**Visit note: cloth cutter for the clothing maker's cutting rooms**

The customer makes suits and workwear in several plants. Hand cutting of thick stacks is slow, and the bottom ply rarely matches the top one. They want a numerically controlled gantry cloth cutter: a vacuum table with a knife that travels over it. They would take twelve a year. It is a premium product: price matters, but less than accuracy and uptime.

**Work**
- Lay of cloth under film, up to 70 mm thick and 180 kg on the bed.
- Cut field at least 1,250 mm along the table by 1,450 mm across.
- 450 mm/s on the cut line; parts within 1 mm of the pattern in every ply.
- Pocket and dart points marked through all plies in the same run.
- The edge must be kept sharp without taking the blade out.
- About 300 km of travel across the table a year. Slides should last three years.

**Site**
- Lays are pulled over from spreading tables with tops at 870 mm.
- Floor bay 4.2 x 3.5 m, everything at full travel included; lamps at 2.8 m. Machine no heavier than 1,500 kg.
- Power, air and control signals come along an overhead trailing line on the operator's side: 230 V single phase, 16 A, 2.7 kW for the machine, and air at 6 bar.
- Their blower stands apart and pulls up to 20 kPa through a 250 mm hose. The computer cabinet is also theirs.
- Indoors, with lint everywhere.

**Safety**
- The operator stands at the table's side. Hands must be kept off the knife, and a stop must be within the operator's reach.
- If power or air fails, the knife must come out of the cloth by itself.

Their own fitters will do the upkeep, with ordinary tools.

# The design

**What a 70 mm stack asks of the knife**

A round blade of 100 mm radius, sunk 70 mm, is 2 x √(100² − 30²) = 191 mm long at the top ply. It cannot turn a collar corner. A band knife needs a guide below the cloth, so the bed would need a slot that follows it. I choose a narrow straight blade, 8 x 2.5 x 200 mm in tool steel, that strokes 25 mm and is turned to follow the line.

The point must stay below the bottom ply throughout the stroke. Fully lowered, it runs between 3 and 28 mm below the bed surface. That rules out a perforated plate. The bed is nylon bristle, 40 mm deep, with its top at 870 mm to meet the spreading tables.

**Holding the lay**

The lay weighs 1.8 kN, but the vacuum is the larger load: 20 kPa on a zone of 0.8 x 1.9 m is 30 kN. The film presses down as hard as the floor is pulled up. Bearers 50 mm high between the floor and the bristle grid therefore carry one load against the other, and the legs hardly feel it. The 2 mm floor spans 175 mm between bearers: 0.02 x 175² / 12 / (2² / 6) = 77 MPa, well within mild steel.

There are two zones, each with its own butterfly valve, so the blower need not feed bed that is not in use. The last part of the table, which the knife never reaches, is plain deck.

A cast bed would break the mass limit: a 25 mm iron plate of 2.7 x 1.9 m weighs about 920 kg, and gantry and head add over 600 kg before there are any legs. The table is a welded frame of sawn S235 tube on six levelling screws.

**Carrying a head that hangs in front**

The knife could sit between the beam's two tubes. The lift platform's base is 510 mm long and the gap is 380 mm, so the beam would have to grow, and the blade would be hidden. I hang the head in front, with the knife 465 mm ahead of the front guide rod, and pay for it in the bearings.

Carriage and platform weigh about 205 kg, with their centre some 100 mm ahead of the front rod. The rods are 460 mm apart, so the front one carries 2,010 x 560 / 460 = 2,450 N and the rear one is lifted with 440 N. The front rod gets heavy-duty self-aligning blocks; standard open blocks serve at the rear. Both run on 40 mm rods supported along their length.

The beam tubes are 80 x 140 x 4 mm. At mid-span the front one sags about 0.5 mm, which lowers the knife about 1 mm. The bristles are deep enough for that.

**Moving the gantry without skewing it**

Driven at one edge only, the gantry would lag at the other. A thrust of 1,000 N acting 2,200 mm away would load side rollers 790 mm apart with 2.8 kN. So a pinion runs on a rack at each edge, and a 25 mm cross shaft joins them through toothed belts.

- Thrust: 3.2 N m x 15 x 0.8 / 0.025 m = 1,536 N.
- Speed: 500 mm/s needs 2,865 rev/min from a 3,000 rev/min motor.

Only the operator's truck is steered by side rollers. The far truck floats 3.5 mm either way, so the rails need not be perfectly parallel. Slots in the beam feet set the gauge, and dowels then fix it.

**A long screw that must not whirl**

Across the beam I use a 40 mm ball screw, 2,300 mm between bearings. With a root diameter of 33.8 mm, its first bending speed is about 18.86e7 x 33.8 / 2,300² = 1,205 rev/min. A 20 mm lead would need 1,350 rev/min at the required 450 mm/s. A 40 mm lead needs 750 rev/min even at 500 mm/s.

The 500 W motor drives through a 64:20 belt and gives 1.6 x 3.2 x 0.88 x 2π / 0.040 = 708 N.

**Stopping before the buffers**

On both axes one switch halves the speed ahead of the limit, and the limit trips ahead of the buffer. At peak force X needs about 80 mm to slow and 27 mm to stop, and gets 110 and 54 mm. Y needs 31 and 11 mm, and gets 38 and 14 mm. With X's distances it would have 1,612 mm between limits, 151 mm too few for knife and needle. Should Y brake late, it meets the rubber buffer slowly.

The needle sits 175 mm behind the knife, so at the near end the knife has to travel past the bristles, by 74 mm at the limit. The slow-down switch there trips 36 mm before their edge and also bars the knife from plunging. It cannot save a knife that is already down: at full speed the blade would strike the end rim. The limits set in the computer must therefore keep every cut and mark inside the field, which ends 65 mm short of that switch. The computer is the customer's, so we ask them to set and prove these limits.

**Plunging, and lifting when the air fails**

A motor and screw would leave the knife in the cloth when power fails. An air cylinder working against springs does not. Two springs hold the 550 N platform up with about 660 N.

At full depth the cylinder gives 990 N at 6 bar. With the weight added and about 1,050 N of lift springs and 53 N of foot springs taken off, 437 N stays on the depth stop. The crank's upward unbalance is estimated at 290 N. A pressure switch blocks work below 5.5 bar, where 354 N remains. Cloth drag on the downstroke also pushes up. It must be measured; above 354 − 290 = 64 N the switch must be set higher, and above 437 − 290 = 147 N the cylinder must be larger.

**Stroking and steering the blade**

At 3,500 strokes a minute, peak acceleration with a 100 mm connecting rod is 0.0125 x 366² x (1 + 12.5 / 100) = 1,880 m/s², so every 100 g that strokes costs 188 N. The connecting rod and swivel fork are therefore 7075 aluminium.

The blade runs in two roller guides, one under the spindle and one in the presser foot on the cloth. In each, a roller behind the back takes the feed and two hold the flanks.

The heading drive gives 0.48 x 20 x 0.9 = 8.6 N m. The foot's friction on the film takes under 1 N m. No cable reaches the spindle, so it turns without end.

**Marking and honing on the same carriage**

A needle on a guided air slide pierces to 10 mm below the bed surface. For honing, a small air actuator swings a belt-driven abrasive drum against the raised, stroking blade, which turns one bevel to it and then the other.

**Making twelve a year**

Patterns and dies would not pay at this number.

- Frames are sawn tube and laser-cut plate, welded.
- Platform plates are 6061 aluminium, mostly laser-cut. The cheeks are milled so that their edges seat square. Base and cheeks are reamed together and stay a set.
- Pinions are hobbed from 42CrMo4 and induction hardened.
- Boxes are folded sheet with clinch nuts.
- Motors, gearboxes, ball screw, slides, valves and amplifiers are bought.

Against lint, the ball bearings of wheels, pinions and spindle are sealed, the slide blocks and the ball nut have wipers, and the wheels have scrapers. The blade guides' rollers and the screw's far end still have open bearings, which must be changed for sealed ones.

**Cables, assembly and service**

An air hose and three cables climb a mast on the gantry and hang in a loop to a clamp on the head box. This needs no track along the beam. A tray catches the slack.

The table is welded and levelled first; then come rails, trucks, cross shaft, beam, carriage and platform. Boxes, wiring and guard follow.

The blade is released by one screw, reached through the spindle. With the foot pushed up to 1,070 mm, the 200 mm blade fits between it and the bed with nothing to spare, though the bristles give. The guard hangs on two pegs while its screws are out.

**Check against the brief**

- Cut field: met, 1,535 x 1,692 mm between limits, of which the knife may cut 1,425 x 1,692 mm, against 1,250 x 1,450 mm asked.
- Lay: met, with little room. The raised foot clears 70 mm of cloth by 10 mm, or about 9 mm at mid-span. The bed is rated for 2,000 N.
- Speed: met on long lines, 500 mm/s over the inner 1,315 x 1,616 mm, which holds the whole field of 1,250 x 1,450 mm. Missed on small curves: with their current capped, X needs about 150 mm to reach 450 mm/s and Y about 90 mm. We ask the customer for the tightest curve to be cut at that speed; the drives or the moving mass must then change to suit.
- 1 mm in every ply: to be tested. At peak thrust the cross shaft lets the far truck lag about 0.4 mm, more with the head at that side. The blade bends about 0.15 mm at the bottom ply for each newton of side force there. Together they use up the 1 mm at (1 − 0.4) / 0.15 = 4 N at most, so that force must be measured, and the blade stiffened if it is higher.
- Marking: met over the whole field at nominal sizes. The needle sits 175 x 203 mm from the knife. Field, offset and one slow strip take 1,250 + 175 + 110 = 1,535 mm by 1,450 + 203 + 38 = 1,691 mm between limits, so there is nothing to spare for the switches' tolerance. That has to be worked out, and the travel lengthened by it.
- Honing in place: provided; edge quality to be tested.
- Slides: to be tested; 900 km needed. The rear pair is estimated at 1,500 km and the front pair at more, on catalogue ratings to be confirmed. The screw lies bare to lint, which may shorten the nut's life, so it needs a cover.
- Bed height: met, 870 mm.
- Space: met, about 3.88 x 3.11 m at full travel in a bay of 4.2 x 3.5 m, and 2.48 m high under lamps at 2.8 m.
- Mass: met, 1,330 kg estimated, of 1,500 kg allowed.
- Power: to be tested. The four motors used in cutting total 2,400 W at the shaft. With their losses, full load on all four would take 15.8 A x 180 V = 2,844 W. The drives are therefore set to 5 A for X, 2.5 A for Y, 1 A for the heading and 5 A for the knife: 13.5 x 180 = 2,430 W. That leaves 270 W for the drives' own losses and the 24 V supply. If these draw more, X's cap must come down. Only braking may take more current. The price is acceleration, as X speeds up with about 1,180 N and Y with 540 N.
- Air and blower: connections met, 6 bar and a 250 mm duct mouth. The hold on the lay is not shown: we ask for the blower's flow, to work out what the 80 mm branches lose as cuts leak. If that is too much, they must be wider.
- Trailing line: partly met. It ends at an arm on the mast, on the operator's side, but the two zone valves need their own 24 V and air at a socket under the bed. We ask the customer whether the cabinet may feed it there, and pass the pull cords' contacts on to the gantry.
- Knife out on failure: to be tested. Without air the springs have only 660 − 550 = 110 N to spare at the top of the lift, against friction; if that takes more, the springs must be stronger, and the cylinder larger to press them down.
- Hands off the knife: missed. The guard screens the crank and the spindle drive in front and at both sides, but its lower edge is 335 mm above the bed and a hand can reach under it. A skirt that a hand cannot lift must close the gap down to the lay all round; how it rides over the edges of lay and bed has to be worked out.
- Stop: met only beside the console, which travels with the gantry. There is no button on the table or on the far side. A pull-cord switch along each side of the table must join the stop circuit, which takes more cores in the trailing line.
- Upkeep with ordinary tools: met, except that the bearing locknuts need a hook spanner and the pressed-in bearings a press. The spanners come with the machine, and those bearings as spare units, ready pressed together with housing and shaft. The depth stop adjusts only 5 mm shallower or 3 mm deeper.
- Price: not costed; parts and hours must be priced before release.

**Still open**

The skirt, the pull cords, the screw's cover, the sealed bearings and the longer travel are not yet in the model that follows. They hold up its release, and so do the pricing and the customer's answers on the zone valves' feed, the curves, the blower and the computer's limits.

design.py (build123d, millimetres) builds the pieces and their assembly, and ends with product, the parts list, where each made piece names the folder of its shop programs. Its other words: bodies: what moves as one, the first standing still; joins: how the copies of a body hold; joints: a tree, each at 0 in the pose drawn; stops: copies that meet at the end of a range; loops: pins that close a linkage; couples: gears, screws, belts and cables; springs: their two ends; cables: drawn only; order: each copy with the way it comes from, and how far; show: about six seconds of the product at work; carries: the load of its use; yearly: how many are made in a year; spec: the ratings, loads, sizes and flows of such a product; drives: what moves each axis; tools: tool points with their payload; tolerances: datums, sizes and fits that matter, by piece. Part 1 of 7:

FILE: design.py
"""Numerically controlled gantry cloth cutter of 1968: vacuum table, gantry, carriage and reciprocating knife."""
import math
from collections import defaultdict
from contextlib import contextmanager
from functools import cache

from build123d import *


X, Y, Z = Vector(1, 0, 0), Vector(0, 1, 0), Vector(0, 0, 1)
STAND = (Align.CENTER, Align.CENTER, Align.MIN)
CENTRE = [(0, 0)]


def sin(angle):
    return math.sin(math.radians(angle))


def cos(angle):
    return math.cos(math.radians(angle))


def tan(angle):
    return math.tan(math.radians(angle))


def row(count, pitch, middle=0):
    return [middle + (k - (count - 1) / 2) * pitch for k in range(count)]


def grid(xs, ys):
    return [(x, y) for x in xs for y in ys]


def corners(dx, dy, x=0, y=0):
    return grid(row(2, dx, x), row(2, dy, y))


def circle(d, count, start=45, x=0, y=0):
    return [(x + d / 2 * cos(start + 360 * k / count), y + d / 2 * sin(start + 360 * k / count)) for k in range(count)]


def both_sides(half):
    """An outline from its half on +y."""
    return half + [(p[0], -p[1], *p[2:]) for p in reversed(half)]


def level(spots, z):
    return [(x, y, z) for x, y in spots]


def belt_centres(length, pitch, first, second):
    """Where a toothed belt of that pitch length is taut on two pulleys."""
    free, step = length - (first + second) * pitch / 2, (first - second) * pitch / math.pi
    return round((free + math.sqrt(free ** 2 - 2 * step ** 2)) / 4, 1)


# ---- Standards and fits
CLEAR = {3: 3.4, 4: 4.5, 5: 5.5, 6: 6.6, 8: 9, 10: 11, 12: 13.5}  # ISO 273 clearance holes
PITCH = {3: 0.5, 4: 0.7, 5: 0.8, 6: 1, 8: 1.25, 10: 1.5, 12: 1.75, 16: 2, 20: 2.5}  # ISO 261 coarse threads
CAP_HEAD = {3: 5.5, 4: 7, 5: 8.5, 6: 10, 8: 13, 10: 16, 12: 18}  # ISO 4762
HEX_KEY = {3: 2.5, 4: 3, 5: 4, 6: 5, 8: 6, 10: 8, 12: 10}
HEX_HEAD = {8: (13, 5.3), 16: (24, 10), 20: (30, 12.5)}  # ISO 4017: across flats, height
NUT = {5: (8, 4.7), 6: (10, 5.2), 8: (13, 6.8), 10: (16, 8.4)}  # ISO 4032
THIN_NUT = {8: (13, 4), 10: (16, 5), 12: (18, 6), 16: (24, 8), 20: (30, 10)}  # ISO 4035
WASHER = {6: (6.4, 12, 1.6), 8: (8.4, 16, 1.6), 12: (13, 24, 2.5)}  # ISO 7089
PIN_D, PIN_L, PIN_DEPTH = 5, 20, 8  # ISO 2338 dowels between the platform's plates
RIVET_NUT = {6: 9, 8: 11}  # holes for rivet nuts
CLINCH = {3: (4.2, 6.3, 1.5), 4: (5.4, 7.9, 2)}  # self-clinching nuts: hole, body, height
GLAND, GLAND_HOLE = {16: (19, 25, 10.4), 25: (29, 32, 18.6)}, {16: 16.3, 25: 25.3}  # EN 62444: across flats, height, bore
KEY = {12: (4, 4, 2.5), 14: (5, 5, 3), 19: (6, 6, 3.5), 20: (6, 6, 3.5), 25: (8, 7, 4), 35: (10, 8, 5)}  # DIN 6885: width, height, seat depth
BEARING = {"626": (6, 19, 6, 10.2), "6004": (20, 42, 12, 27), "6201": (12, 32, 10, 18.4), "6202": (15, 35, 11, 21.4), "6205": (25, 52, 15, 33.6),
           "7205": (25, 52, 15, 34), "7007": (35, 62, 14, 49), "623": (3, 10, 4, 5.2), "308": (8, 22, 11, 15.4)}  # ISO 15: bore, outside, width, inner ring
SEAT, PRESS, RUN, LEAD_IN = 0.01, 0.04, 0.04, 0.5  # k5 journals and bushes are over size, running shafts under
EDGE_BREAK = 0.3  # on cut edges that a hand meets
BORE = {size: round(sizes[1] - SEAT * (1 if sizes[1] < 30 else 2), 2) for size, sizes in BEARING.items()}  # N7 housings; M7 for the small ones

X_TRAVEL, Y_REACH = (-473, 1170), 860  # to the buffers
# The slow-down switches halve the speed SLOW_ZONE before the limits, which trip OVERRUN before the buffers.
# At peak force, rotors counted, X needs 80 to slow from 500 to 250 mm/s and 27 more to stop; Y needs 31 and 11.
OVERRUN, SLOW_ZONE, SWITCH_GAP, SWITCH_HOLE = 54, 110, 2.5, 12.3  # the switches' nuts set the gap
Y_OVERRUN, Y_SLOW_ZONE = 14, 38  # short, so that knife and needle both cover the field
LIFT, THROW, FOOT_TRAVEL, DRILL_FEED, SWING = 120, 12.5, 120, 120, 40
HEAD_Y, HEADING = 230, -45

# ---- Table; tubes are (width, height, wall)
TABLE_L, RAIL_Y = 2820, 1100
MID_X = TABLE_L / 2
LEG, CHORD, TOP_CHORD, BAR = (80, 80, 4), (60, 60, 3), (60, 40, 3), (25, 25, 2)
LEG_X, LEG_Y = row(3, (TABLE_L - LEG[0]) / 2, MID_X), RAIL_Y - LEG[0] / 2
FOOT_Z, FOOT_T, LEG_TOP, CHORD_Z = 28, 20, 768, 185
BAY, SPAN = LEG_X[1] - LEG_X[0] - LEG[0], 2 * LEG_Y - LEG[0]
TRUSS_X, TRUSS_Z, NODE_GAP = row(3, 1360, MID_X), CHORD_Z + CHORD[1] / 2, 20
CROSS_NODES = (0, 350, 700, 950)
ANGLE, ANGLE_ROOT, LEG_CAP_T = (100, 100, 8), 12, 15  # EN 10056-1; the legs end below its root radius
ANGLE_TOP, ANGLE_FACE = LEG_TOP + ANGLE[2], RAIL_Y + ANGLE[2]
LEG_BOLT_Z = (700, 740)
RAIL, RAIL_L, RAIL_SCREW_Y = (60, 30), TABLE_L, 1080
RAIL_TOP = ANGLE_TOP + RAIL[1]
RAIL_SCREWS, RACK_SCREWS = row(18, 150), row(10, 280)
RACK_HOLE = 7  # ISO 273 coarse, for the long row of M6 screws
RACK, RACK_Y, RACK_TEETH, MODULE, PINION_TEETH, BACKLASH = (20, 40), 1034, 440, 2, 25, 0.1  # shims under the racks set the mesh
RACK_L = RACK_TEETH * math.pi * MODULE
FIELD, BED_Z, RIM = (2700, 1900), 870, (50, 100, 2)
ZONES, ZONE_L, END_DECK_T = 2, 800, 2  # bristles as far as the knife reaches, and a plain deck behind them
BED_START, BED_END = MID_X - FIELD[0] / 2, MID_X - FIELD[0] / 2 + ZONES * ZONE_L
END_DECK = (BED_END + RIM[0], MID_X + FIELD[0] / 2)
FLOOR, OUTLET_OFFSET = (930, 1990, 2), 135
FLOOR_X, FLOOR_TOP = (MID_X - FLOOR[0], MID_X), LEG_TOP + FLOOR[2]
BEARER, BEARER_PITCH, BEARER_IN, AIR_HOLES, AIR_HOLE_D = (25, 50, 1.5), 200, 20, row(8, 230), 30
GRID_T, GRID_HOLE, BLOCK, BLOCK_BASE, BRISTLE, TUFT = 5, 25, 100, 5, 40, 50
GRID_Z = FLOOR_TOP + BEARER[1]
DUCT_D, DUCT_T, DUCT_X, DUCT_L, DUCT_Y, DUCT_Z = 250, 1.5, 280, 2520, -350, 480
BRANCH_D, BRANCH_Z, OUTLET_T, FLANGE_T = 80, 592, 20, 8
FLANGE_D, VALVE_H, VALVE_BOLTS, VALVE_HOLE = 190, 46, circle(150, 4), 18  # EN 1092 DN80 PN6
VALVE_Z = LEG_TOP - OUTLET_T - VALVE_H
BRANCH_GAP, SLEEVE_D, SLEEVE_L, STEM_D, VALVE_DRIVE = 10, 90, 60, 10, (90, 110, 76)
BRANCH_L, VALVE_NECK = (VALVE_Z - FLANGE_T - BRANCH_Z - BRANCH_GAP) / 2, 130
SOCKET, SOCKET_Z, SOCKET_SCREWS = (80, 50, 30), 285, grid((-30, 30), [0])

# ---- Trucks
BEAM_X, BEAM_Z = 830, 995
TRUCK, TRUCK_L = (200, 120, 12), 820
TRUCK_Z = BEAM_Z - TRUCK[1]
WHEEL_X, WHEEL_D, WHEEL_W = (895, 1585), 64, 30
WHEEL_BLOCK, PINION_BLOCK, WHEEL_WINDOW = (130, 104, 68), (100, 104, 68), (82, 36)
BLOCK_Z = TRUCK_Z - WHEEL_BLOCK[2]
AXLE_H = RAIL_TOP + WHEEL_D / 2 - BLOCK_Z
ROLLER_D, ROLLER_X, ROLLER_SEAT, ROLLER_WALL = 22, 50, 13, 14  # CFE10 cam followers
ROLLER_Y = (RAIL[0] + ROLLER_D) / 2
WHEEL_BLOCK_SCREWS, PINION_BLOCK_SCREWS = corners(40, 2 * ROLLER_Y), corners(72, 2 * ROLLER_Y)
KEEPER, KEEPER_ROLLER, KEEPER_GAP = (60, 20, 62), BLOCK_Z - ANGLE_TOP + ROLLER_D / 2, 3.5
KEEPER_Y = (RAIL[0] + KEEPER[1]) / 2 + KEEPER_GAP
SCRAPER, SCRAPER_SCREWS = (70, 40, 3), grid((-22, 22), [25])
SHAFT_X, PILLOW_H, PILLOW_BOLTS = 1450, 36.5, grid(row(2, 105), [0])  # UCP205 pillow blocks
PINION_Z = ANGLE_TOP + RACK[1] - MODULE + MODULE * PINION_TEETH / 2
SHAFT_Z = PINION_Z + belt_centres(584, 8, 24, 24)
PILLOW_SHIM = SHAFT_Z - PILLOW_H - BEAM_Z
BELT_Y, BELT_SLOT, BELT_SLOT_D, PINION_L = 1168, row(3, 29), 32, 158
GAUGE_SET = 6  # each truck shifts so far either way under the beam before it is dowelled
COUPLING_Y, COUPLING_L, SHAFT_GUARD_L, SHAFT_GUARD_X, SHAFT_GUARD_T = 820, 75, 934, 23, 1.5
SHAFT_GUARD_Y, SHAFT_GUARD_HOLES = row(2, SHAFT_GUARD_L + 2, 60), row(2, 700)
SHAFT_GUARD_SCREWS = [y + dy for y, dy in grid(SHAFT_GUARD_Y, SHAFT_GUARD_HOLES)]
STRIKER_X, STRIKER, STOP_Z, X_STOP, STOP_BOLTS = 1380, (56, 190, 20), 703, (60, 50, 57), grid((-18, 18), [-11])
BUFFER_D, BUFFER_H, BUFFER_UP, BUFFER_OUT = 40, 30, 5, 37
X_CAM = (SLOW_ZONE + OVERRUN + BUFFER_H + 6, 5)  # holds both switches open up to the stop itself
LIMIT_X, X_SWITCH_Y = STRIKER[2] / 2 + BUFFER_H + OVERRUN, ANGLE_FACE + X_STOP[2] + X_CAM[1] + SWITCH_GAP
SKIRT_SCREWS, SKIRT_SWITCHES = grid((900, 1240, 1580), [905]), grid([STRIKER_X + dx for dx in (-LIMIT_X - SLOW_ZONE, -LIMIT_X, LIMIT_X, LIMIT_X + SLOW_ZONE)], [STOP_Z + 12])
X_HOOD_SCREWS = row(2, 130)
WORM_CENTRES, GEARBOX_W, GEARBOX_Y, GEARBOX_NOSE, GEARBOX_SCREWS = 50, 90, -945, 80, grid((-48, 48), (-25, 25))

# ---- Beam
BEAM, BEAM_HALF, ROD_X = (80, 140, 4), 1325, (870, 1330)
BEAM_TOP, SCREW_X, BEAM_GAP = BEAM_Z + BEAM[1], sum(ROD_X) / 2, ROD_X[1] - ROD_X[0] - BEAM[0]
ROD_D, ROD_H, ROD_SCREWS = 40, 39, row(9, 300)
SUPPORT_W, SUPPORT_NECK, SUPPORT_VEE = 30, 15, 20  # low support rail for a 40 shaft: foot, neck and slope of its seat
SIDE_BEAM, SIDE_BEAM_L = (100, 200, 4), 1510
SIDE_Y = -BEAM_HALF - SIDE_BEAM[0] / 2
BRACE, BRACE_X, BRACE_ANGLE = (100, 60, 4), 2270, 30
TRAY_T, TRAY_LAP, TRAY_SIDE_SCREWS, TRAY_BRACE_SCREWS = 3, 40, grid((1560, 2080), [26]), grid((500, 1100, 1620), [26])  # along each tube, and inward of its middle
BEAM_FOOT_T, BEAM_BOLTS, BEAM_DOWELS = 15, grid((-150, 150), (-70, -10, 50)), grid((-110, 110), [-40])
TIE_Y, STOP_TIE, Y_BUFFER_Z, Y_SWITCH_X, SWITCH_BRACKET_Z = 300, (110, 10), 1082, 39, 1030
LIMIT_CAM, LIMIT_CAM_SCREWS = (30, 110, 5), grid([0], (-16, 16))
SCREW_D, SCREW_Z, SCREW_HALF = 40, 1150, 1120
SCREW_LEAD, SCREW_TEETH, Y_MOTOR_TEETH = 40, 64, 20  # the long lead keeps the screw under its whirling speed
NUT_L, NUT_FLANGE = 102, (93, 14)  # DIN 69051 flanged nut, 40 x 40
JOURNAL_Y = {-1: 1136, 1: 1141}  # the far bearing floats 5 off its housing's shoulder
HOUSING_T, HOUSING_W, HOUSING_FOOT, HOUSING_BOLTS, CAP_SCREWS = 50, 84, (144, 22), (-60, 60), circle(68, 4)
HOUSING_H = SCREW_Z - BEAM_Z - BEAM_FOOT_T
NUT_D, NUT_BLOCK, NUT_SCREWS, NUT_BLOCK_SCREWS = 63, (110, 149, 60), circle(78, 6, 0), corners(84, 32)
Y_MOTOR_AT, Y_PLATE_Y, Y_BELT_Y, Y_HOOD_SCREWS = (1240, 1075), -1200, -1228, grid([-92], (121, 141))
Y_PLATE_T, BELT_TAKE_UP = 6, 4
BUSHING_H, BUSHING_V, BUSHING_SCREWS = 45, 410, corners(65, 65)  # SBR40UU open blocks on the rear rod
BUSHING, BUSHING_GAP, BUSHING_FLARE = (90, 90, 78), 20, 25  # SBR40UU: width, length and height, opening at the rod and its half angle
FRONT_BUSHING_V, FRONT_BUSHING_SCREWS = 400, corners(86, 58)  # ISO 13012 heavy-duty open blocks KGNO40 carry the overhung head
FRONT_BUSHING, FRONT_BUSHING_GAP, FRONT_BUSHING_FLARE = (108, 91, 77), 16.9, 27  # KGNO40, of the same centre height

# ---- Motors: body diameter and length, flange, pilot, shaft diameter and length, bolt circle, screw
X_MOTOR = dict(d=125, length=280, flange=130, pilot=110, shaft=19, out=40, pcd=145, screw=8)  # 130 servo flange
Y_MOTOR = dict(d=86, length=200, flange=90, pilot=80, shaft=14, out=40, pcd=100, screw=6)  # IEC 60072 FF100
C_MOTOR = dict(d=58, length=120, flange=60, pilot=50, shaft=14, out=30, pcd=70, screw=4)  # 60 servo flange
KNIFE_MOTOR = dict(d=160, length=185, flange=0, pilot=110, shaft=19, out=40, pcd=130, screw=8)  # IEC 60072 FT130
DRILL_MOTOR = dict(d=58, length=110, flange=60, pilot=50, shaft=8, out=28, pcd=70, screw=4)  # 60 servo flange
HONE_MOTOR = dict(d=42, length=85, flange=0, pilot=18, shaft=6, out=30, pcd=32, screw=4)
RESOLVER = dict(d=50, length=60, flange=56, pilot=30, shaft=8, out=49, pcd=62, screw=4)
HTD = {5: (15, 0.57, 2), 8: (20, 0.69, 2.6)}  # ISO 13050 pitch: belt width, pitch line offset, back
PULLEY_RIM, FLANGED = 3, ((24, 8, 25), (24, 5, 14), (Y_MOTOR_TEETH, 5, 14))  # one pulley of each pair has flanges, and the belt slides onto the other

# ---- Head; u runs back from the knife axis, v along the beam
KNIFE_X = 405
SADDLE_Z, SADDLE_T = BEAM_TOP + ROD_H + BUSHING_H, 20
SADDLE_TOP, NUT_U = SADDLE_Z + SADDLE_T, SCREW_X - KNIFE_X
LIMIT_CAM_Z = SADDLE_Z - NUT_BLOCK[1] - LIMIT_CAM[2]
SADDLE = both_sides([(338, 130), (90, 130), (90, 440), (400, 440), (400, 530), (720, 530), (780, 470), (975, 470)])
FRONT_BUSHINGS, BUSHINGS = (grid([x - KNIFE_X], (-v, v)) for x, v in zip(ROD_X, (FRONT_BUSHING_V, BUSHING_V)))
FRONT_BUSHING_HOLES = [(u + x, v + y) for u, v in FRONT_BUSHINGS for x, y in FRONT_BUSHING_SCREWS]
BUSHING_HOLES = [(u + x, v + y) for u, v in BUSHINGS for x, y in BUSHING_SCREWS]
POST, POST_U, POST_V, POST_TOP = (100, 40, 3), 460, 445, 2067
POST_FOOT, POST_FOOT_SCREWS = (120, 120, 12), corners(80, 90)
POST_Z, POST_FACE, POST_SPAN = SADDLE_TOP + POST_FOOT[2], POST_U - POST[0] / 2, 2 * POST_V - POST[1]
CROSS_BEAM, CROSS_BEAM_Z, TOP_BAR_U, TOP_BAR_Z = (80, 80, 5), 1850, 445, 2040
LIFT_U, LIFT_V, LIFT_POST_D = 355, 320, 30
SPIGOT, ROD_SLEEVE_D, ROD_FLANGE, ROD_FLOAT = (20, 8), 20, (32, 5), (1, 0.2)  # the piston rod floats sideways and endwise in the lift arm
POST_BRACKET, POST_BRACKET_SCREWS, LIFT_BUFFER_SCREWS = (100, 100, 60), grid((-32, 32), [35]), grid((-30, 30), [0])
CYLINDER_BRACKET, CYLINDER_BRACKET_SCREWS, CYLINDER_SCREWS = (100, 124, 80), grid((-48, 48), (22, 58)), circle(46, 4)
HEAD_BEAM_SCREWS = CYLINDER_BRACKET_SCREWS + [(post + v, z) for post in (-LIFT_V, LIFT_V) for v, z in POST_BRACKET_SCREWS]
CYLINDER_D, CYLINDER_L, CYLINDER_Z, HANDWHEEL_D = 64, 180, 1860, 140
ROD_PLAIN, WHEEL_RECESS = LIFT + 3, (21, 8)  # the piston rod is plain as far as it runs into its seal
GUARD_Z, GUARD_H, GUARD_SIDE, GUARD_NOSE, GUARD_STEP, GUARD_FRONT, GUARD_REAR, GUARD_R = 1205, 485, 452, 285, 80, -295, 398, 200
MESH_T, MESH_PITCH, MESH_HOLE, GUARD_RIM, STILE_W, UPRIGHT_T = 2, (36, 58), (30, 48), (25, 3), 90, 15
GUARD_V, GUARD_FOOT_U, GUARD_SCREW_Z, UPRIGHT_W = 437.5, -95, (1290, 1600, 1900), 30
UPRIGHT_V = GUARD_V - (UPRIGHT_W - BAR[1]) / 2
PEG, PEG_U, PEG_Z, HOOK_T, HOOK_LIFT, GUARD_SWITCH_Z = (10, 20), 428, 1760, 6, 15, 1800
HOOK_V = UPRIGHT_V - UPRIGHT_W / 2
TIE_PLATE, TIE_PLATE_AT, TIE_PLATE_SCREWS = (190, 90), (197, 1303), [(-81, 29), (81, 29), (-45, -29), (45, -29)]
STILE_U, STRAP_U = GUARD_STEP + 5 + STILE_W / 2, GUARD_REAR - 205
HEAD_BOX, HEAD_BOX_AT, BOX_FEET = (398, 398, 600, 356), (750, -430, 1291), [(650, -370), (850, -370), (650, 110), (890, 110)]
HEAD_AMP, KNIFE_DRIVE, HEAD_BOARDS = (670, -230), (830, -230), grid((670, 830), [0])
BOX_BAND = (25, 3)
GLAND_ROW, GLANDS_AT, HEAD_EARTH = row(4, 45), (350, 230), (790, -385)
HEAD_GLANDS, FOOT_H = [(GLANDS_AT[0], GLANDS_AT[1] + v) for v in GLAND_ROW], HEAD_BOX_AT[2] - SADDLE_TOP
GRIP, GRIP_SQUEEZE, GRIP_UP, GRIP_SCREWS = (220, 38, 20), 0.6, 270, (-95, 95)  # the clamp of the hanging bundle
HEAD_OUTLETS, HOSE_OUTLET, HEAD_RAIL = grid([340], row(10, 36, 400)), (230, 560), (130, 220)
OILER_AT, VALVES_V = (665, -495), 220

# ---- Lift platform
BASE_Z, DECK_Z, PLATE_T, CHEEK_T, CHEEK_V, CHEEK_U = 1330, 1753, 15, 12, 101, (110, 310)
BASE_TOP, DECK_TOP, PLATFORM_V = BASE_Z + PLATE_T, DECK_Z + PLATE_T, 113
CHEEK_SCREWS = grid((135, 210, 285), (-CHEEK_V, CHEEK_V))
BACK_SCREW_Z, BULKHEAD_SCREW_Z = (1390, 1548, 1705), (1505, 1615)
CHEEK_PINS, END_PIN_Z = grid((160, 260), (-CHEEK_V, CHEEK_V)), 1580
SLIDER_Z, SLIDERS, SLIDER_L, SLIDER_SCREWS = 1600, row(2, 148), 72, corners(58, 58)  # two SC30UU blocks on each post
SLIDER_REACH = SLIDERS[1] + SLIDER_L / 2
PILLARS, ARM, ARM_U, ARM_SCREWS = grid([-75], (-118, 118)), 50, (140, 385), grid((170, 280), [0])
SPINDLE_Z, SPINDLE_TOP, QUILL_Z, QUILL_L, QUILL_D, QUILL_SCREWS = 1115, 1406, 1255, 100, 80, circle(98, 4)
GEAR_TEETH, GEAR_Z, GEAR_W, C_SERVO_U = 50, 1364, 8, -belt_centres(450, 5, 48, 24)
RESOLVER_V = -MODULE * GEAR_TEETH
BRIDGE_Z, BRIDGE_T, BRIDGE_POSTS, RESOLVER_POSTS = 1405, 8, grid((-178, -100), (-45, 45)), [(58, -62), (55, -140), (-48, -142)]
REDUCER_L, REDUCER_SCREWS = 70, circle(52, 4)
CRANK_Z, CONROD, CRANK_SCREWS, KNIFE_BELT_U, BEVEL_SHIM = 1560, 100, circle(80, 4), 134, 3
BEVEL_Z = CRANK_Z + belt_centres(400, 5, 30, 24)
CRANK_SPAN, CRANK_FLOAT, CONROD_T, CIRCLIP = (44, 98), 0.3, 16, (33.7, 1.3)  # DIN 472 groove for a 32 bore
KNIFE_MOTOR_SCREWS, LOWER_BUSH_TOP = circle(KNIFE_MOTOR["pcd"], 4), 93
WRIST_Z, WRIST_PIN, SMALL_END, FORK_PLAY = CRANK_Z - THROW - CONROD, (8, 30), (12, 20), 0.6
SWIVEL_Z, SWIVEL_D, FORK_D, SWIVEL_STEM, SWIVEL_SCREWS, RETAINER_T, WRIST_SET = 1412, 38, 32, 17, circle(30, 4), 3, 12.3
RETAINER_GAP = 0.2  # the swivel's retainer bears on the outer ring, not on the fork
GIB_Z, GIB_FLAT = 1240, 4  # a bronze pad on the knife rod's flat turns it with the spindle
BLADE_SLOT = 2.5
BLADE, BLADE_Z, EDGE_AHEAD, BEVEL, BLADE_GRIP = (8, 200, BLADE_SLOT - 0.03), 962, 2.5, 20, 20
KNIFE_ROD_Z, BLADE_SCREW = BLADE_Z + BLADE[1] - BLADE_GRIP, (-2.5, 10)
YOKE, YOKE_Z, YOKE_SCREWS, FOOT_RODS = (140, 66, 30), 1085, corners(24, 47), grid((-55, 55), [0])
GUIDE_X, GUIDE_W, GUIDE_H, GUIDE_SLOT, GUIDE_SCREWS, GUIDE_POCKET = (-21, 13), 34, 15, 5, grid([7], (-12, 12)), 19
GUIDE_R, FLANK = BEARING["623"][1] / 2, BLADE[0] - BLADE[2] / 2 / tan(BEVEL)
SIDE_ROLLER = (round(EDGE_AHEAD - BLADE[0] + FLANK / 2, 1), BLADE_SLOT / 2 + GUIDE_R, 5.4)
BACK_ROLLER = (EDGE_AHEAD - BLADE[0] - GUIDE_R, 0, 9.6)
GUIDE_PIN_D, GUIDE_PIN_L, GUIDE_PIN_HEAD = BEARING["623"][0], 24, (3.5, 13)
FOOT_ROD_D, FOOT_BUSH, BARREL_BORE, SPRING_SEAT_H = 10 - RUN, (10, 14, 16), 13, 10
PRESSER_D, PRESSER_Z, PRESSER_T, PRESSER_H, BARREL_Z, BARREL_L, FOOT_SPRING_L = 134, 950, 4, 13, 1105, 220, 178
SOLE_D, DISH, PRESSER_SINK = 74, 15, (12, 6.5)  # the rim rises so gently that it rides over a splice
DRILL_AT, DRILL_SLIDE_V, DRILL_SHELF_Z, DRILL_SLIDE_SCREWS = (175, -203), -290, 1373, grid((-16, 16), (1421, 1521))
DRILL_STAND_V, DRILL_STAND_SCREWS = DRILL_SLIDE_V - 18 - PLATE_T / 2, (-26, 26)
STEADY_D, STEADY_Z, STEADY_H, STEADY_RODS, NEEDLE_Z, NEEDLE_L = 110, 1015, 65, grid((-42, 42), [0]), 980, 356
STEADY_STUD, STEADY_BUSH, STEADY_SLOT, STEADY_SCREW_Z = 20, (5.2, 16, 30), 6, 22
DRILL_SPRING_X, DRILL_SPRING_Z, DRILL_WIRE, ANCHOR_D = 53, (DRILL_SHELF_Z + 4, 1687), 1.6, 8
HONE_PIVOT, HONE_Z, HONE_ARM_T, HONE_SCREWS, HONE_ARM_SCREWS = (125, 215), 1064, 6, circle(46, 4), grid([0], (-12, 12))
HONE_ARM, HONE_CRANK, HONE_CABLE, HONE_TOP = math.hypot(*HONE_PIVOT), 80, (120, 155), HONE_Z + HONE_ARM_T
DRUM_D, DRUM_Z, DRUM_L, BAND, BANDS = 38, 980, 82, (40, 25), (0.5, 26, 57)
O_RING, O_GROOVE, O_RINGS = (35, 1.8), 2.4, [z + dz for z in BANDS for dz in (8, 17)]  # two under each band
GROOVE_D, GROOVE_W, GROOVE_Z, HONE_PULLEY_L, HONE_PULLEY_RIM, HONE_SET_Z = 30, 6, 51, 29, 2, 21

# ---- Mast, boxes and console; a case is (depth below, depth above, height, length)
MAST, STRUT, MAST_X, MAST_TOP = (40, 40, 3), (30, 30, 2), 1380, 2440
MAST_FOOT, MAST_FOOT_SCREWS = (130, 90, 10), corners(100, 60)
MAST_Z, STAY_FOOT_X, STAY_TOP, RAKER_TOP, RAKER_ALONG = BEAM_TOP + MAST_FOOT[2], 2270, 2310, 2270, 860
STAY_SLEEVE, STAY_SLEEVE_L, STAY_SLEEVE_UP = (35, 35, 2.5), 80, 200
SPOOL_Y, SPOOL_Z, SPOOL_D, SPOOL_L, TOW_Z, TOW_L, CLEAT_Y = -1455, 2410, 100, 85, 2035, 265, -1490
BUNDLE_D, BUNDLE, BUNDLE_X, CLEAT_X = 18, row(4, 20), 1310, 1254
LOOP_POINTS = [((1450, -1014, 1573), (0.15, 0.55, -0.82)), ((1540, -350, 1165), (0, 1, 0.03))]  # the hanging loop's way and its direction there
LASHING_Z = (1830, 1975)
SHEET_T, LIP = 2, 24
MAST_BOX, MAST_BOX_AT, BOX_RAIL = (153, 153, 375, 636), (1620, -1401, 1580), (620, 40, 6)
MAST_BOX_SCREWS, MAST_EARTH = grid((50, 325), (-180, 180)), (95, -280)
MAST_MODULES = {-272: "Contactor", -196: "Contactor", -116: "Safety relay", -40: "Power supply", 65: "Servo amplifier", 180: "Servo amplifier", 275: "Brake unit"}
BUNDLE_GLANDS, GANTRY_GLANDS, INLET_AT = grid([90], row(3, 45)), grid((45, 85), row(3, 32, 115)), (75, -150)
TERMINALS, TERMINAL_EARS = (320, 24, 100), grid((-180, 180), [0])
END_BOX, END_BOX_AT, END_BOX_SCREWS = (103, 103, 225, 166), (2145, SIDE_Y - SIDE_BEAM[0] / 2, 875), grid((90, 180), (-55, 55))
END_GLANDS = grid((24, 52, 80), row(3, 36))
PANEL_LEAN, PANEL = 15, (570, 434, 3)
CONSOLE, CONSOLE_AT = (165 + 420 * tan(PANEL_LEAN), 165, 420, 566), (1020, -1433, 860)
CONSOLE_BEARER, CONSOLE_BEARER_X, HANGER, HANGER_X = (170, 120, 3), (745, 1385), (100, 360, 8), (900, 1240)
CONSOLE_SCREWS, CONSOLE_GLAND, CONSOLE_BOARD, CONSOLE_RAIL = grid((35, 125), (-220, 220)), (370, -220), (180, 0), 300
HANGER_Z, HANGER_SCREW_Z = CONSOLE_AT[2] - CONSOLE_BEARER[1] + 8, 1080
STATION_X, CANOPY_X, CANOPY_Y, CANOPY_H, CANOPY_POSTS, AIR_UNITS = 795, 1095, -1495, 140, (-150, -10), (-80, 70)
READOUTS = ((-176, 84), (75, 350))
READOUT_Y, READOUT_H = 375, 30
KNOBS = [(10, 280), (72, 228), (72, 108), (-176, 108), (-20, 52)]
BUTTONS = {"Red button": [(57, 52)], "Yellow button": [(-222, 52), (222, 52)]}
TOGGLES = [(-210, 280), (-126, 280), (172, 270), (240, 270), (126, 205), (-20, 228), (-126, 190), (-40, 160), (50, 160),
           (126, 145), (-40, 108), (190, 108), (-126, 52)]
GRILLES, GRILLE_X, JUNCTION_AT = ((355, 70), (295, 24), (220, 96)), 80, (90, 55)
BOARD, BOARD_HOLES, BOARD_SPACER = (100, 80, 1.6), corners(90, 70), 8
MODULE_EARS = grid([0], (-98, 98))

# ---- Materials and finishes
S235, DC01, C45, ALLOY, SHAFTING, O1 = "mild steel S235", "steel DC01", "steel C45", "alloy steel 42CrMo4", "hardened shaft steel", "tool steel O1"
ALU, ALU_SHEET, STAINLESS, BRONZE = "aluminium 6061-T6", "aluminium 5052-H32", "stainless steel 304", "phosphor bronze"
SLATE, GREY, TAN, BLUE, SKY, DUSK = "#565b78 paint", "#8f8990 paint", "#9a8a7c paint", "#3f6cb0 paint", "#8fc4f2 paint", "#55629a paint"
GREEN, CREAM, CHARCOAL, RED, SOOT = "#bcd8b4 paint", "#f3e6b8 paint", "#3d3a48 paint", "#c0281e paint", "#1c1c21 paint"
BRIGHT, BLACK = "steel", "blackened steel"

PIECES = {}


def title(function):
    return function.__name__[5:].replace("_", " ").capitalize()


def made(material, finish, **more):
    """Enters a piece that the shop makes in the parts list."""
    def enter(function):
        PIECES[title(function)] = {"folder": function.__name__[5:], "material": material, "finish": finish, **more}
        return cache(function)
    return enter


def bought(name, finish=BRIGHT, grams=None, **more):
    """Enters a bought piece in the parts list."""
    def enter(function):
        PIECES[title(function)] = {"bought": name, "finish": finish, **({"grams": grams} if grams else {}), **more}
        return cache(function)
    return enter


def threads(spots, d, length, way=Z, male=False, pitch=None):
    return [{"male": male, "d": d, "pitch": pitch or PITCH[d], "from": list(Vector(s)), "to": list(Vector(s) + way * length)} for s in spots]


# ---- Features
def boss(spots, d, length, way=Z, mode=Mode.ADD):
    with Locations(*[Plane(Vector(s), z_dir=way).location for s in spots]):
        Cylinder(d / 2, length, align=STAND, mode=mode)


def drill(spots, d, depth, way=Z):
    boss(spots, d, depth, way, Mode.SUBTRACT)


def countersink(spots, d, way=Z, angle=90):
    with Locations(*[Plane(Vector(s), z_dir=way).location for s in spots]):
        Cone(d / 2, 0, round(d / 2 / tan(angle / 2), 3), align=STAND, mode=Mode.SUBTRACT)


def seat(spot, d, depth, way=Z):
    """A bore with its lead-in."""
    drill([spot], d, depth, way)
    with Locations(Plane(Vector(spot), z_dir=way).location):
        Cone(d / 2 + LEAD_IN, d / 2 - LEAD_IN, 2 * LEAD_IN, align=STAND, mode=Mode.SUBTRACT)


def rivet_holes(spots, d, wall, way):
    for spot in spots:
        seat(spot, RIVET_NUT[d], wall, way)


def slots(spots, travel, width, angle=0):
    with BuildSketch() as sketch:
        with Locations(*spots):
            SlotCenterToCenter(travel, width, angle)
    return sketch.sketch


def block(xs, ys, zs, mode=Mode.ADD):
    with Locations((sum(xs) / 2, sum(ys) / 2, sum(zs) / 2)):
        Box(abs(xs[1] - xs[0]), abs(ys[1] - ys[0]), abs(zs[1] - zs[0]), mode=mode)


def wide(size, middle=0):
    return middle - size / 2, middle + size / 2


def outline(points, radius=0):
    """A polygon with rounded corners."""
    if sum(a[0] * b[1] - a[1] * b[0] for a, b in zip(points, points[1:] + points[:1])) < 0:
        points = points[::-1]
    with BuildSketch() as sketch:
        Polygon(*points, align=None)
        if radius:
            fillet(sketch.vertices(), radius)
    return sketch.sketch


def oblong(xs, ys, radius=0):
    return outline([(xs[0], ys[0]), (xs[1], ys[0]), (xs[1], ys[1]), (xs[0], ys[1])], radius)


def hexagon(flats, z=0):
    return Pos(0, 0, z) * outline(circle(flats / cos(30), 6, 0))


def profile(*points):
    """Half section of a turned piece from (diameter, z) or (diameter, z, chamfer)."""
    spots, path = [Vector(p[0] / 2, p[1]) for p in points], []
    for k, (point, spot) in enumerate(zip(points, spots)):
        beside = (spots[k - 1], spots[(k + 1) % len(spots)])
        path += [spot + (other - spot).normalized() * point[2] for other in beside] if len(point) > 2 else [spot]
    return Plane.XZ * outline([(p.X, p.Y) for p in path])


def section(width, height, wall):
    """Cold-formed hollow section, EN 10219."""
    with BuildSketch() as sketch:
        RectangleRounded(width, height, 2 * wall)
        RectangleRounded(width - 2 * wall, height - 2 * wall, wall, mode=Mode.SUBTRACT)
    return sketch.sketch


def ring(outside, inside):
    with BuildSketch() as sketch:
        Circle(outside / 2)
        Circle(inside / 2, mode=Mode.SUBTRACT)
    return sketch.sketch


def folded(line, t, radii):
    """Section of a folded sheet from its middle line and the inside radius at each corner."""
    spots = [Vector(p) for p in line]
    ways = [(b - a).normalized() for a, b in zip(spots, spots[1:])]
    with BuildSketch() as sketch:
        with BuildLine():
            for side in (t / 2, -t / 2):
                last = spots[0] + Z.cross(ways[0]) * side
                for spot, a, b, radius in zip(spots[1:], ways, ways[1:], radii):
                    turn = math.atan2(a.cross(b).Z, a.dot(b))
                    back = (radius + t / 2) * math.tan(abs(turn) / 2)
                    start, end = spot - a * back + Z.cross(a) * side, spot + b * back + Z.cross(b) * side
                    Line(last, start)
                    TangentArc(start, end, tangent=a)
                    last = end
                Line(last, spots[-1] + Z.cross(ways[-1]) * side)
            for spot, way in ((spots[0], ways[0]), (spots[-1], ways[-1])):
                Line(spot + Z.cross(way) * t / 2, spot - Z.cross(way) * t / 2)
        make_face()
    face = sketch.face()
    return face if face.normal_at().Z > 0 else -face


def gear(teeth):
    """Involute spur teeth of 20 degrees, one of them on +x."""
    pitch = MODULE * teeth / 2
    base, root, tip = pitch * cos(20), pitch - 1.25 * MODULE, pitch + MODULE

    def involute(r):
        angle = math.acos(min(base / r, 1))
        return math.tan(angle) - angle

    def spot(k, r, side):
        angle = 2 * math.pi * k / teeth + side * ((math.pi * MODULE / 2 - BACKLASH) / (2 * pitch) + involute(pitch) - involute(r))
        return r * math.cos(angle), r * math.sin(angle)

    radii = [max(base, root) + (tip - max(base, root)) * f for f in (0, 0.15, 0.4, 0.7, 1)]
    with BuildSketch() as sketch:
        with BuildLine():
            for k in range(teeth):
                for side in (-1, 1):
                    Spline(*[spot(k, r, side) for r in radii])
                    if base > root:
                        Line(spot(k, root, side), spot(k, base, side))
                RadiusArc(spot(k, tip, -1), spot(k, tip, 1), -tip)
                RadiusArc(spot(k, root, 1), spot(k + 1, root, -1), -root)
        make_face()
    return sketch.sketch


def keyway(bore, zs):
    width, height, depth = KEY[bore]
    block((0, bore / 2 - depth + height + 0.3), wide(width + RUN), zs, Mode.SUBTRACT)


def key_face(shaft, length, z):
    """The floor of a keyseat on +x."""
    width, _, depth = KEY[shaft]
    with BuildSketch(Plane((shaft / 2 - depth, 0, z), Z, X)) as sketch:
        SlotOverall(length, width)
    return sketch.sketch


def keyseat(shaft, length, z):
    extrude(key_face(shaft, length, z), KEY[shaft][1], mode=Mode.SUBTRACT)


def cut_length(shape, length):
    """A length of stock, or a plain plate."""
    with BuildPart() as piece:
        extrude(shape, length)
    return piece.part


class Strut:
    """A slanted tube from one face to another; its ends are mitred to lie on them."""

    def __init__(self, start, start_face, end, end_face, across):
        self.start, self.end, self.faces = Vector(start), Vector(end), (start_face, end_face)
        way = (self.end - self.start).normalized()
        self.plane = Plane(self.start, across.cross(way).normalized(), way)
        self.place, self.length = self.plane.location, (self.end - self.start).length

    def of(self, shape):
        with BuildPart() as piece:
            extrude(Pos(0, 0, -200) * shape, self.length + 400)
            for z, face in zip((0, self.length), self.faces):
                normal = [face.dot(axis) for axis in (self.plane.x_dir, self.plane.y_dir, self.plane.z_dir)]
                split(bisect_by=Plane((0, 0, z), z_dir=normal), keep=Keep.TOP)
        return piece.part


CROSS_TOP, GUARD_TOP = LEG_TOP - TOP_CHORD[1], GUARD_Z + GUARD_H
RIM_X, RIM_Y, RIM_Z = (FIELD[0] + RIM[0]) / 2, (FIELD[1] + RIM[0]) / 2, BED_Z - RIM[1] / 2
BRACE_WAY, BRACE_START = Vector(-sin(BRACE_ANGLE), cos(BRACE_ANGLE), 0), Vector(BRACE_X, -BEAM_HALF, BEAM_TOP - BRACE[1] / 2)
RAKER_FOOT = BRACE_START + BRACE_WAY * RAKER_ALONG + Z * BRACE[1] / 2
SIDE_DIAGONAL = Strut((NODE_GAP, 0, TRUSS_Z), Z, (BAY / 4 - NODE_GAP, 0, LEG_TOP), -Z, Y)
INNER_DIAGONAL = Strut((0, NODE_GAP, TRUSS_Z), Z, (0, CROSS_NODES[1] - NODE_GAP, CROSS_TOP), -Z, X)
OUTER_DIAGONAL = Strut((0, CROSS_NODES[2] + NODE_GAP, TRUSS_Z), Z, (0, CROSS_NODES[3], CROSS_TOP), -Z, X)
SIDE_RIM = Strut((-RIM_X, -RIM_Y, RIM_Z), X - Y, (RIM_X, -RIM_Y, RIM_Z), -X - Y, Z)
END_RIM = Strut((-RIM_X, -RIM_Y, RIM_Z), Y - X, (-RIM_X, RIM_Y, RIM_Z), -X - Y, Z)
BEAM_BRACE = Strut(BRACE_START, Y, BRACE_START + BRACE_WAY * ((BRACE_X - ROD_X[1] - BEAM[0] / 2) / sin(BRACE_ANGLE)), X, Z)
MAST_STAY = Strut((STAY_FOOT_X, SIDE_Y - 5, MAST_Z), Z, (MAST_X + MAST[0] / 2, SIDE_Y - 5, STAY_TOP), X, Y)
MAST_RAKER = Strut(RAKER_FOOT + Z * MAST_FOOT[2], Z, (MAST_X, SIDE_Y + MAST[1] / 2, RAKER_TOP), Y, Z)
GUARD_BRACE = Strut((GUARD_FOOT_U + 25, 0, GUARD_TOP + BAR[1]), Z, (POST_FACE - UPRIGHT_T, 0, TOP_BAR_Z), -X, Y)


# ======== Table
@made(S235, SLATE)
def make_leg():
    base = FOOT_Z + FOOT_T
    with BuildPart() as piece:
        extrude(section(*LEG), LEG_TOP - LEG_CAP_T - base)
        rivet_holes([(0, LEG[1] / 2, z - base) for z in LEG_BOLT_Z], 8, LEG[2], -Y)
    return piece.part


@made(S235, SLATE)
def make_leg_cap():
    """Carries the side angle, and stands back from its root."""
    return cut_length(oblong(wide(LEG[0]), (-LEG[1] / 2, LEG[1] / 2 - ANGLE_ROOT - 1), 2 * LEG[2]), LEG_CAP_T)


@made(S235, SLATE)
def make_leg_foot():
    with BuildPart() as piece:
        extrude(oblong(wide(LEG[0]), wide(LEG[1]), 2 * LEG[2]), FOOT_T)
        drill(CENTRE, 20, FOOT_T)  # M20 levelling screw
    return piece.part


@made(S235, SLATE)
def make_side_chord():
    return cut_length(section(*CHORD), BAY)


@made(S235, SLATE)
def make_cross_chord():
    return cut_length(section(*CHORD), SPAN)


@made(S235, SLATE)
def make_top_chord():
    return cut_length(section(*TOP_CHORD), SPAN)


@made(S235, SLATE)
def make_stringer():
    return cut_length(section(*CHORD), TRUSS_X[1] - TRUSS_X[0] - TOP_CHORD[0])  # under the middle of the bed


@made(S235, GREY)
def make_side_diagonal():
    return SIDE_DIAGONAL.of(section(*BAR))


@made(S235, GREY)
def make_inner_diagonal():
    return INNER_DIAGONAL.of(section(*BAR))


@made(S235, GREY)
def make_outer_diagonal():
    return OUTER_DIAGONAL.of(section(*BAR))


STOP_X = [STRIKER_X + end + math.copysign(STRIKER[2] / 2 + BUFFER_H + X_STOP[0] / 2, end) for end in X_TRAVEL]


def side_angle(side):
    """Top chord of a side truss. Its heel lies on z; x runs inward under rail and rack, y down the legs."""
    width, height, wall = ANGLE
    with BuildPart() as piece:
        extrude(outline([(0, 0), (width, 0), (width, wall), (wall, wall), (wall, height), (0, height)]), MID_X, both=True)  # without its root radius
        drill([(ANGLE_FACE - RAIL_SCREW_Y, 0, z) for z in RAIL_SCREWS], CLEAR[8], wall, Y)
        drill([(ANGLE_FACE - RACK_Y, 0, z) for z in RACK_SCREWS], RACK_HOLE, wall, Y)
        drill([(0, ANGLE_TOP - z, x - MID_X) for x, z in grid(LEG_X, LEG_BOLT_Z)], CLEAR[8], wall, X)
        drill([(0, ANGLE_TOP - STOP_Z - dz, side * (x + dx - MID_X)) for x in STOP_X for dx, dz in STOP_BOLTS], 8, wall, X)
    return piece.part


@made(S235, TAN)
def make_near_angle():
    return side_angle(-1)


@made(S235, TAN)
def make_far_angle():
    return side_angle(1)


@made(C45, BRIGHT)
def make_rail():
    with BuildPart() as piece:
        extrude(oblong(wide(RAIL[0]), wide(RAIL[1])), RAIL_L / 2, both=True)
        drill([(RAIL_SCREW_Y - RAIL_Y, -RAIL[1] / 2, z) for z in RAIL_SCREWS], 8, 18, Y)
    return piece.part


@made(C45, BRIGHT)
def make_rack():
    top, deep = RACK[1] / 2, 2.25 * MODULE
    mouth = math.pi * MODULE / 4 + BACKLASH / 2 + MODULE * tan(20)
    floor = mouth - deep * tan(20)
    flanks = [(z + dz, y) for z in row(RACK_TEETH, math.pi * MODULE) for dz, y in ((-mouth, top), (-floor, top - deep), (floor, top - deep), (mouth, top))]
    with BuildPart() as piece:
        side = Face(Wire.make_polygon([(0, y, z) for z, y in [(-RACK_L / 2, -top), (-RACK_L / 2, top), *flanks, (RACK_L / 2, top), (RACK_L / 2, -top)]]))
        extrude(Pos(-RACK[0] / 2, 0, 0) * side, RACK[0], dir=X)
        drill([(0, -top, z) for z in RACK_SCREWS], 6, 17, Y)
    return piece.part


@made(S235, TAN)
def make_end_stop():
    """Carries a buffer on either end."""
    with BuildPart() as piece:
        extrude(oblong(wide(X_STOP[0]), wide(X_STOP[1])), X_STOP[2])
        drill(STOP_BOLTS, CLEAR[8], X_STOP[2])
        for end in (-1, 1):
            drill([(end * X_STOP[0] / 2, BUFFER_UP, BUFFER_OUT)], 8, 25, X * -end)
    return piece.part


@made(S235, TAN)
def make_x_limit_cam():
    """The steel that the X slow-down and limit switches sense."""
    with BuildPart() as piece:
        extrude(oblong((X_STOP[0] / 2 - X_CAM[0], X_STOP[0] / 2), wide(X_STOP[1]), 3), X_CAM[1])
        drill(STOP_BOLTS, CLEAR[8], X_CAM[1])
    return piece.part


@made(DC01, GREY)
def make_plenum_floor():
    with BuildPart() as piece:
        extrude(oblong(wide(FLOOR[0]), wide(FLOOR[1])), FLOOR[2])
        drill([(OUTLET_OFFSET, DUCT_Y)], BRANCH_D, FLOOR[2])
    return piece.part


@made(S235, GREY)
def make_side_rim():
    return SIDE_RIM.of(section(*RIM))


@made(S235, GREY)
def make_end_rim():
    return END_RIM.of(section(*RIM))


@made(S235, SOOT)
def make_cross_rim():
    """Closes the vacuum bed behind the last row of bristles."""
    return cut_length(section(*RIM), FIELD[1])


@made(DC01, SOOT)
def make_end_deck():
    """The gantry stands over it when the knife is at the end of the bed."""
    return cut_length(oblong(wide(END_DECK[1] - END_DECK[0] - 1), wide(FIELD[1] - 1), 3), END_DECK_T)


@made(DC01, GREY)
def make_rim_packer():
    return cut_length(oblong(wide(TOP_CHORD[0]), wide(FLOOR[1])), FLOOR[2])


@made(S235, GREY)
def make_deck_bearer():
    return cut_length(section(*BEARER), FIELD[1])


@made(S235, GREY)
def make_bearer():
    """Spans from rim to rim; the air passes through its webs."""
    with BuildPart() as piece:
        extrude(section(*BEARER), FIELD[1])
        drill([(-BEARER[0] / 2, 0, FIELD[1] / 2 + z) for z in AIR_HOLES], AIR_HOLE_D, BEARER[0], X)
    return piece.part


@made(S235, GREY)
def make_zone_divider():
    return cut_length(section(*BEARER), FIELD[1])


@made(ALU_SHEET, "aluminium")
def make_support_grid():
    with BuildPart() as piece:
        with BuildSketch():
            RectangleRounded(ZONE_L - 1, FIELD[1] - 1, 3)
            with GridLocations(BLOCK, BLOCK, ZONE_L // BLOCK, FIELD[1] // BLOCK):
                Circle(GRID_HOLE / 2, mode=Mode.SUBTRACT)
        extrude(amount=GRID_T)
    return piece.part


DUCT_HOLES = [x + OUTLET_OFFSET - DUCT_X for x in FLOOR_X]


@made(DC01, GREY)
def make_duct():
    """Its open end takes the blower's 250 mm hose (EN 1506)."""
    with BuildPart() as piece:
        extrude(ring(DUCT_D, DUCT_D - 2 * DUCT_T), DUCT_L)
        drill([(0, 0, z) for z in DUCT_HOLES], BRANCH_D, DUCT_D, Y)
    return piece.part


@made(DC01, GREY)
def make_duct_cap():
    with BuildPart() as piece:
        Cylinder(DUCT_D / 2 + 4, SHEET_T, align=STAND)
    return piece.part

@made(S235, SLATE)
def make_duct_cradle():
    with BuildPart() as piece:
        extrude(outline([(-40, TRUSS_Z - DUCT_Z), (40, TRUSS_Z - DUCT_Z), (80, -105), (-80, -105)]), 6)
        drill(CENTRE, DUCT_D, 6)
        drill([(x, SOCKET_Z - DUCT_Z) for x, _ in SOCKET_SCREWS], 5, 6)
    return piece.part


@made(S235, GREY)
def make_branch():
    return cut_length(ring(BRANCH_D, BRANCH_D - 4), BRANCH_L)


@made(S235, GREY)
def make_branch_flange():
    with BuildPart() as piece:
        extrude(ring(FLANGE_D, BRANCH_D - 4), FLANGE_T)
        drill(VALVE_BOLTS, VALVE_HOLE, FLANGE_T)
    return piece.part


@made(S235, GREY)
def make_outlet_flange():
    """Welded under the floor, which closes its threads against the vacuum."""
    with BuildPart() as piece:
        extrude(ring(FLANGE_D, BRANCH_D - 4), OUTLET_T)
        drill(VALVE_BOLTS, 16, OUTLET_T)
    return piece.part


# ======== Trucks and X drive
def belt_way(side):
    """A chain of cored holes: the belt runs in the outer two, and passes the necks edge on."""
    return [(side * (BELT_Y - RAIL_Y), -TRUCK[1] / 2, SHAFT_X - BEAM_X + x) for x in BELT_SLOT]


def truck(side):
    """The tube runs along z from its front end; x is the machine's y, y is up."""
    half, wall, shaft, belt = TRUCK[1] / 2, TRUCK[2], SHAFT_X - BEAM_X, side * (BELT_Y - RAIL_Y)
    with BuildPart() as piece:
        extrude(section(*TRUCK), TRUCK_L)
        drill(belt_way(side), BELT_SLOT_D, TRUCK[1], Y)
        drill([(y, -half, at + x - BEAM_X) for at in WHEEL_X for x, y in WHEEL_BLOCK_SCREWS], 8, wall, Y)
        drill([(y, -half, shaft + x) for x, y in PINION_BLOCK_SCREWS], 8, wall, Y)
        drill([(side * y, half, SCREW_X + x - BEAM_X) for x, y in BEAM_BOLTS], 12, wall, -Y)
        drill([(side * y, half, SCREW_X + x - BEAM_X) for x, y in BEAM_DOWELS], 10, wall, -Y)
        drill([(y, half, shaft + x) for x, y in PILLOW_BOLTS], 12, wall, -Y)
        drill([(belt, half, shaft + x) for x in X_HOOD_SCREWS], 5, wall, -Y)
        drill([(side * TRUCK[0] / 2, z - TRUCK_Z - half, x - BEAM_X) for x, z in SKIRT_SCREWS], 5, wall, X * -side)
    return piece.part


@made(S235, BLUE)
def make_master_truck():
    return truck(-1)


@made(S235, BLUE)
def make_far_truck():
    return truck(1)


@made(S235, BLUE)
def make_truck_cap():
    return cut_length(oblong(wide(TRUCK[0] - 6), wide(TRUCK[1] - 6), 2 * TRUCK[2] - 3), 3)


@made(S235, BLUE)
def make_striker():
    return cut_length(oblong(wide(STRIKER[0]), (-STRIKER[1], 0)), STRIKER[2])


@made(S235, BLUE)
def make_truck_skirt():
    """Covers rollers and lower pulley; its tab carries the slow-down and limit switches."""
    front, rear, tab = BEAM_X - STRIKER_X, BEAM_X + TRUCK_L - STRIKER_X, LIMIT_X + SLOW_ZONE + 24
    with BuildPart() as piece:
        extrude(outline([(front, 45), (front, -55), (-tab - 20, -55), (-tab, -180), (tab, -180), (tab + 20, -80), (rear, -80), (rear, 45)], 5), 3)
        drill([(x - STRIKER_X, z - TRUCK_Z) for x, z in SKIRT_SCREWS], CLEAR[5], 3)
        drill([(x - STRIKER_X, z - TRUCK_Z) for x, z in SKIRT_SWITCHES], SWITCH_HOLE, 3)
    return piece.part


NUT_POCKETS = [oblong((36, 76), (side * 28, side * 64), 11) for side in (-1, 1)]  # a spanner reaches the rollers' nuts


@made(ALU, "aluminium")
def make_wheel_block():
    length, width, height = WHEEL_BLOCK
    with BuildPart() as piece:
        Box(length, width, height, align=STAND)
        extrude(oblong(wide(WHEEL_WINDOW[0]), wide(WHEEL_WINDOW[1]), 11), height, mode=Mode.SUBTRACT)
        seat((0, width / 2, AXLE_H), 15, width, -Y)
        drill(WHEEL_BLOCK_SCREWS, CLEAR[8], height)
        for pocket in NUT_POCKETS:
            extrude(Pos(0, 0, ROLLER_WALL) * pocket, height, mode=Mode.SUBTRACT)
        for y in (-ROLLER_Y, ROLLER_Y):
            seat((ROLLER_X, y, 0), ROLLER_SEAT, ROLLER_WALL)
        drill([(0, 35, height)], 5, height - AXLE_H, -Z)  # set screw on the axle
        drill([(length / 2, y, z - BLOCK_Z + RAIL_TOP) for y, z in SCRAPER_SCREWS], 5, 11, -X)
    return piece.part


@made(ALLOY, BRIGHT)
def make_wheel():
    bore, deep = BORE["6202"], BEARING["6202"][2]
    with BuildPart() as piece:
        revolve(profile((bore, 0, LEAD_IN), (WHEEL_D, 0, 1), (WHEEL_D, WHEEL_W, 1), (bore, WHEEL_W, LEAD_IN), (bore, WHEEL_W - deep),
                        (30, WHEEL_W - deep), (30, deep), (bore, deep)))
    return piece.part


@made(SHAFTING, BRIGHT)
def make_axle():
    with BuildPart() as piece:
        revolve(profile((0, 0), (15 - SEAT, 0, 1), (15 - SEAT, WHEEL_BLOCK[1], 1), (0, WHEEL_BLOCK[1])))
    return piece.part


@made(C45, BRIGHT)
def make_axle_spacer():
    return cut_length(ring(21, 15.2), (WHEEL_WINDOW[1] - WHEEL_W) / 2 - 0.1)


@made(C45, BRIGHT)
def make_wheel_spacer():
    return cut_length(ring(21, 15.2), WHEEL_W - 2 * BEARING["6202"][2])  # between the inner rings


@made(S235, BLUE)
def make_keeper():
    """Holds a roller under the rail against the head's overhang."""
    with BuildPart() as piece:
        Box(*KEEPER, align=STAND)
        drill([(x, y - KEEPER_Y) for x, y in WHEEL_BLOCK_SCREWS if y > 0], CLEAR[8], KEEPER[2])
        drill([(0, -KEEPER[1] / 2, KEEPER[2] - KEEPER_ROLLER)], ROLLER_SEAT, KEEPER[1], Y)
        drill([(0, KEEPER[1] / 2, KEEPER[2] - KEEPER_ROLLER)], 26, KEEPER[1] - ROLLER_WALL, -Y)
    return piece.part


@made("spring steel", BRIGHT)
def make_scraper():
    with BuildPart() as piece:
        extrude(oblong(wide(SCRAPER[0]), (0.5, SCRAPER[1]), 2), SCRAPER[2])
        drill(SCRAPER_SCREWS, CLEAR[5], SCRAPER[2])
    return piece.part


@made(ALU, "aluminium")
def make_pinion_block():
    (length, width, height), bore, deep, axis = PINION_BLOCK, BORE["6004"], BEARING["6004"][2], PINION_Z - BLOCK_Z
    with BuildPart() as piece:
        Box(length, width, height, align=STAND)
        drill([(0, -width / 2, axis)], 36, width, Y)
        for side in (-1, 1):
            seat((0, side * width / 2, axis), bore, deep, Y * -side)
        drill(PINION_BLOCK_SCREWS, CLEAR[8], height)
    return piece.part


PINION_Y = RACK_Y - RACK[0] / 2
PINION_SHOULDER = RAIL_Y - PINION_BLOCK[1] / 2 - PINION_Y


@made(ALLOY, BRIGHT)
def make_pinion():
    """Cut on its shaft; the teeth are induction hardened."""
    with BuildPart() as piece:
        extrude(gear(PINION_TEETH), RACK[0], dir=Z)
        revolve(profile((0, RACK[0]), (26, RACK[0]), (26, PINION_SHOULDER), (20 + SEAT, PINION_SHOULDER), (20 + SEAT, PINION_L, 1), (0, PINION_L)))
        keyseat(20, 18, BELT_Y - PINION_Y)
    return piece.part


@made(C45, BRIGHT)
def make_pinion_spacer():
    return cut_length(ring(26, 20.2), 3)


@made(C45, BRIGHT)
def make_cross_shaft():
    with BuildPart() as piece:
        Cylinder(25 / 2, 2 * (COUPLING_Y - GAUGE_SET))
    return piece.part


STUB_L, STUB_KEYS = PINION_Y + PINION_L - COUPLING_Y, (-GEARBOX_Y - COUPLING_Y, BELT_Y - COUPLING_Y)


@made(C45, BRIGHT)
def make_stub_shaft():
    with BuildPart() as piece:
        revolve(profile((0, 0), (25, 0, 1), (25, STUB_L, 1), (0, STUB_L)))
        for z in STUB_KEYS:
            keyseat(25, 20, z)
    return piece.part


SHAFT_GUARD = [(-12, 0), (128, 0), (128, 77), (62, 77)]


@made(DC01, BLUE)
def make_shaft_guard():
    """Keeps film and cloth off the cross shaft and its couplings."""
    with BuildPart() as piece:
        extrude(folded(SHAFT_GUARD, SHAFT_GUARD_T, [SHAFT_GUARD_T] * 2), SHAFT_GUARD_L / 2, both=True)
        drill([(0, -SHAFT_GUARD_T / 2, z) for z in SHAFT_GUARD_HOLES], CLEAR[6], SHAFT_GUARD_T, Y)
    return piece.part


@made(S235, BLUE)
def make_gearbox_plate():
    """In its slots the gearbox follows the shims under the pillow blocks."""
    with BuildPart() as piece:
        extrude(outline([(-65, -120), (65, -120), (65, 42), (20, 42), (20, -20), (-20, -20), (-20, 42), (-65, 42)], 5), 10)
        extrude(slots(GEARBOX_SCREWS, 2 * PILLOW_SHIM, CLEAR[8], 90), 10, mode=Mode.SUBTRACT)
    return piece.part


X_HOOD = [(-76, 1), (-48, 1), (-48, 80), (48, 80), (48, 1), (76, 1)]
Y_HOOD = [(-104, 1), (-70, 1), (-70, 199), (30, 199), (176, 105), (176, 25)]
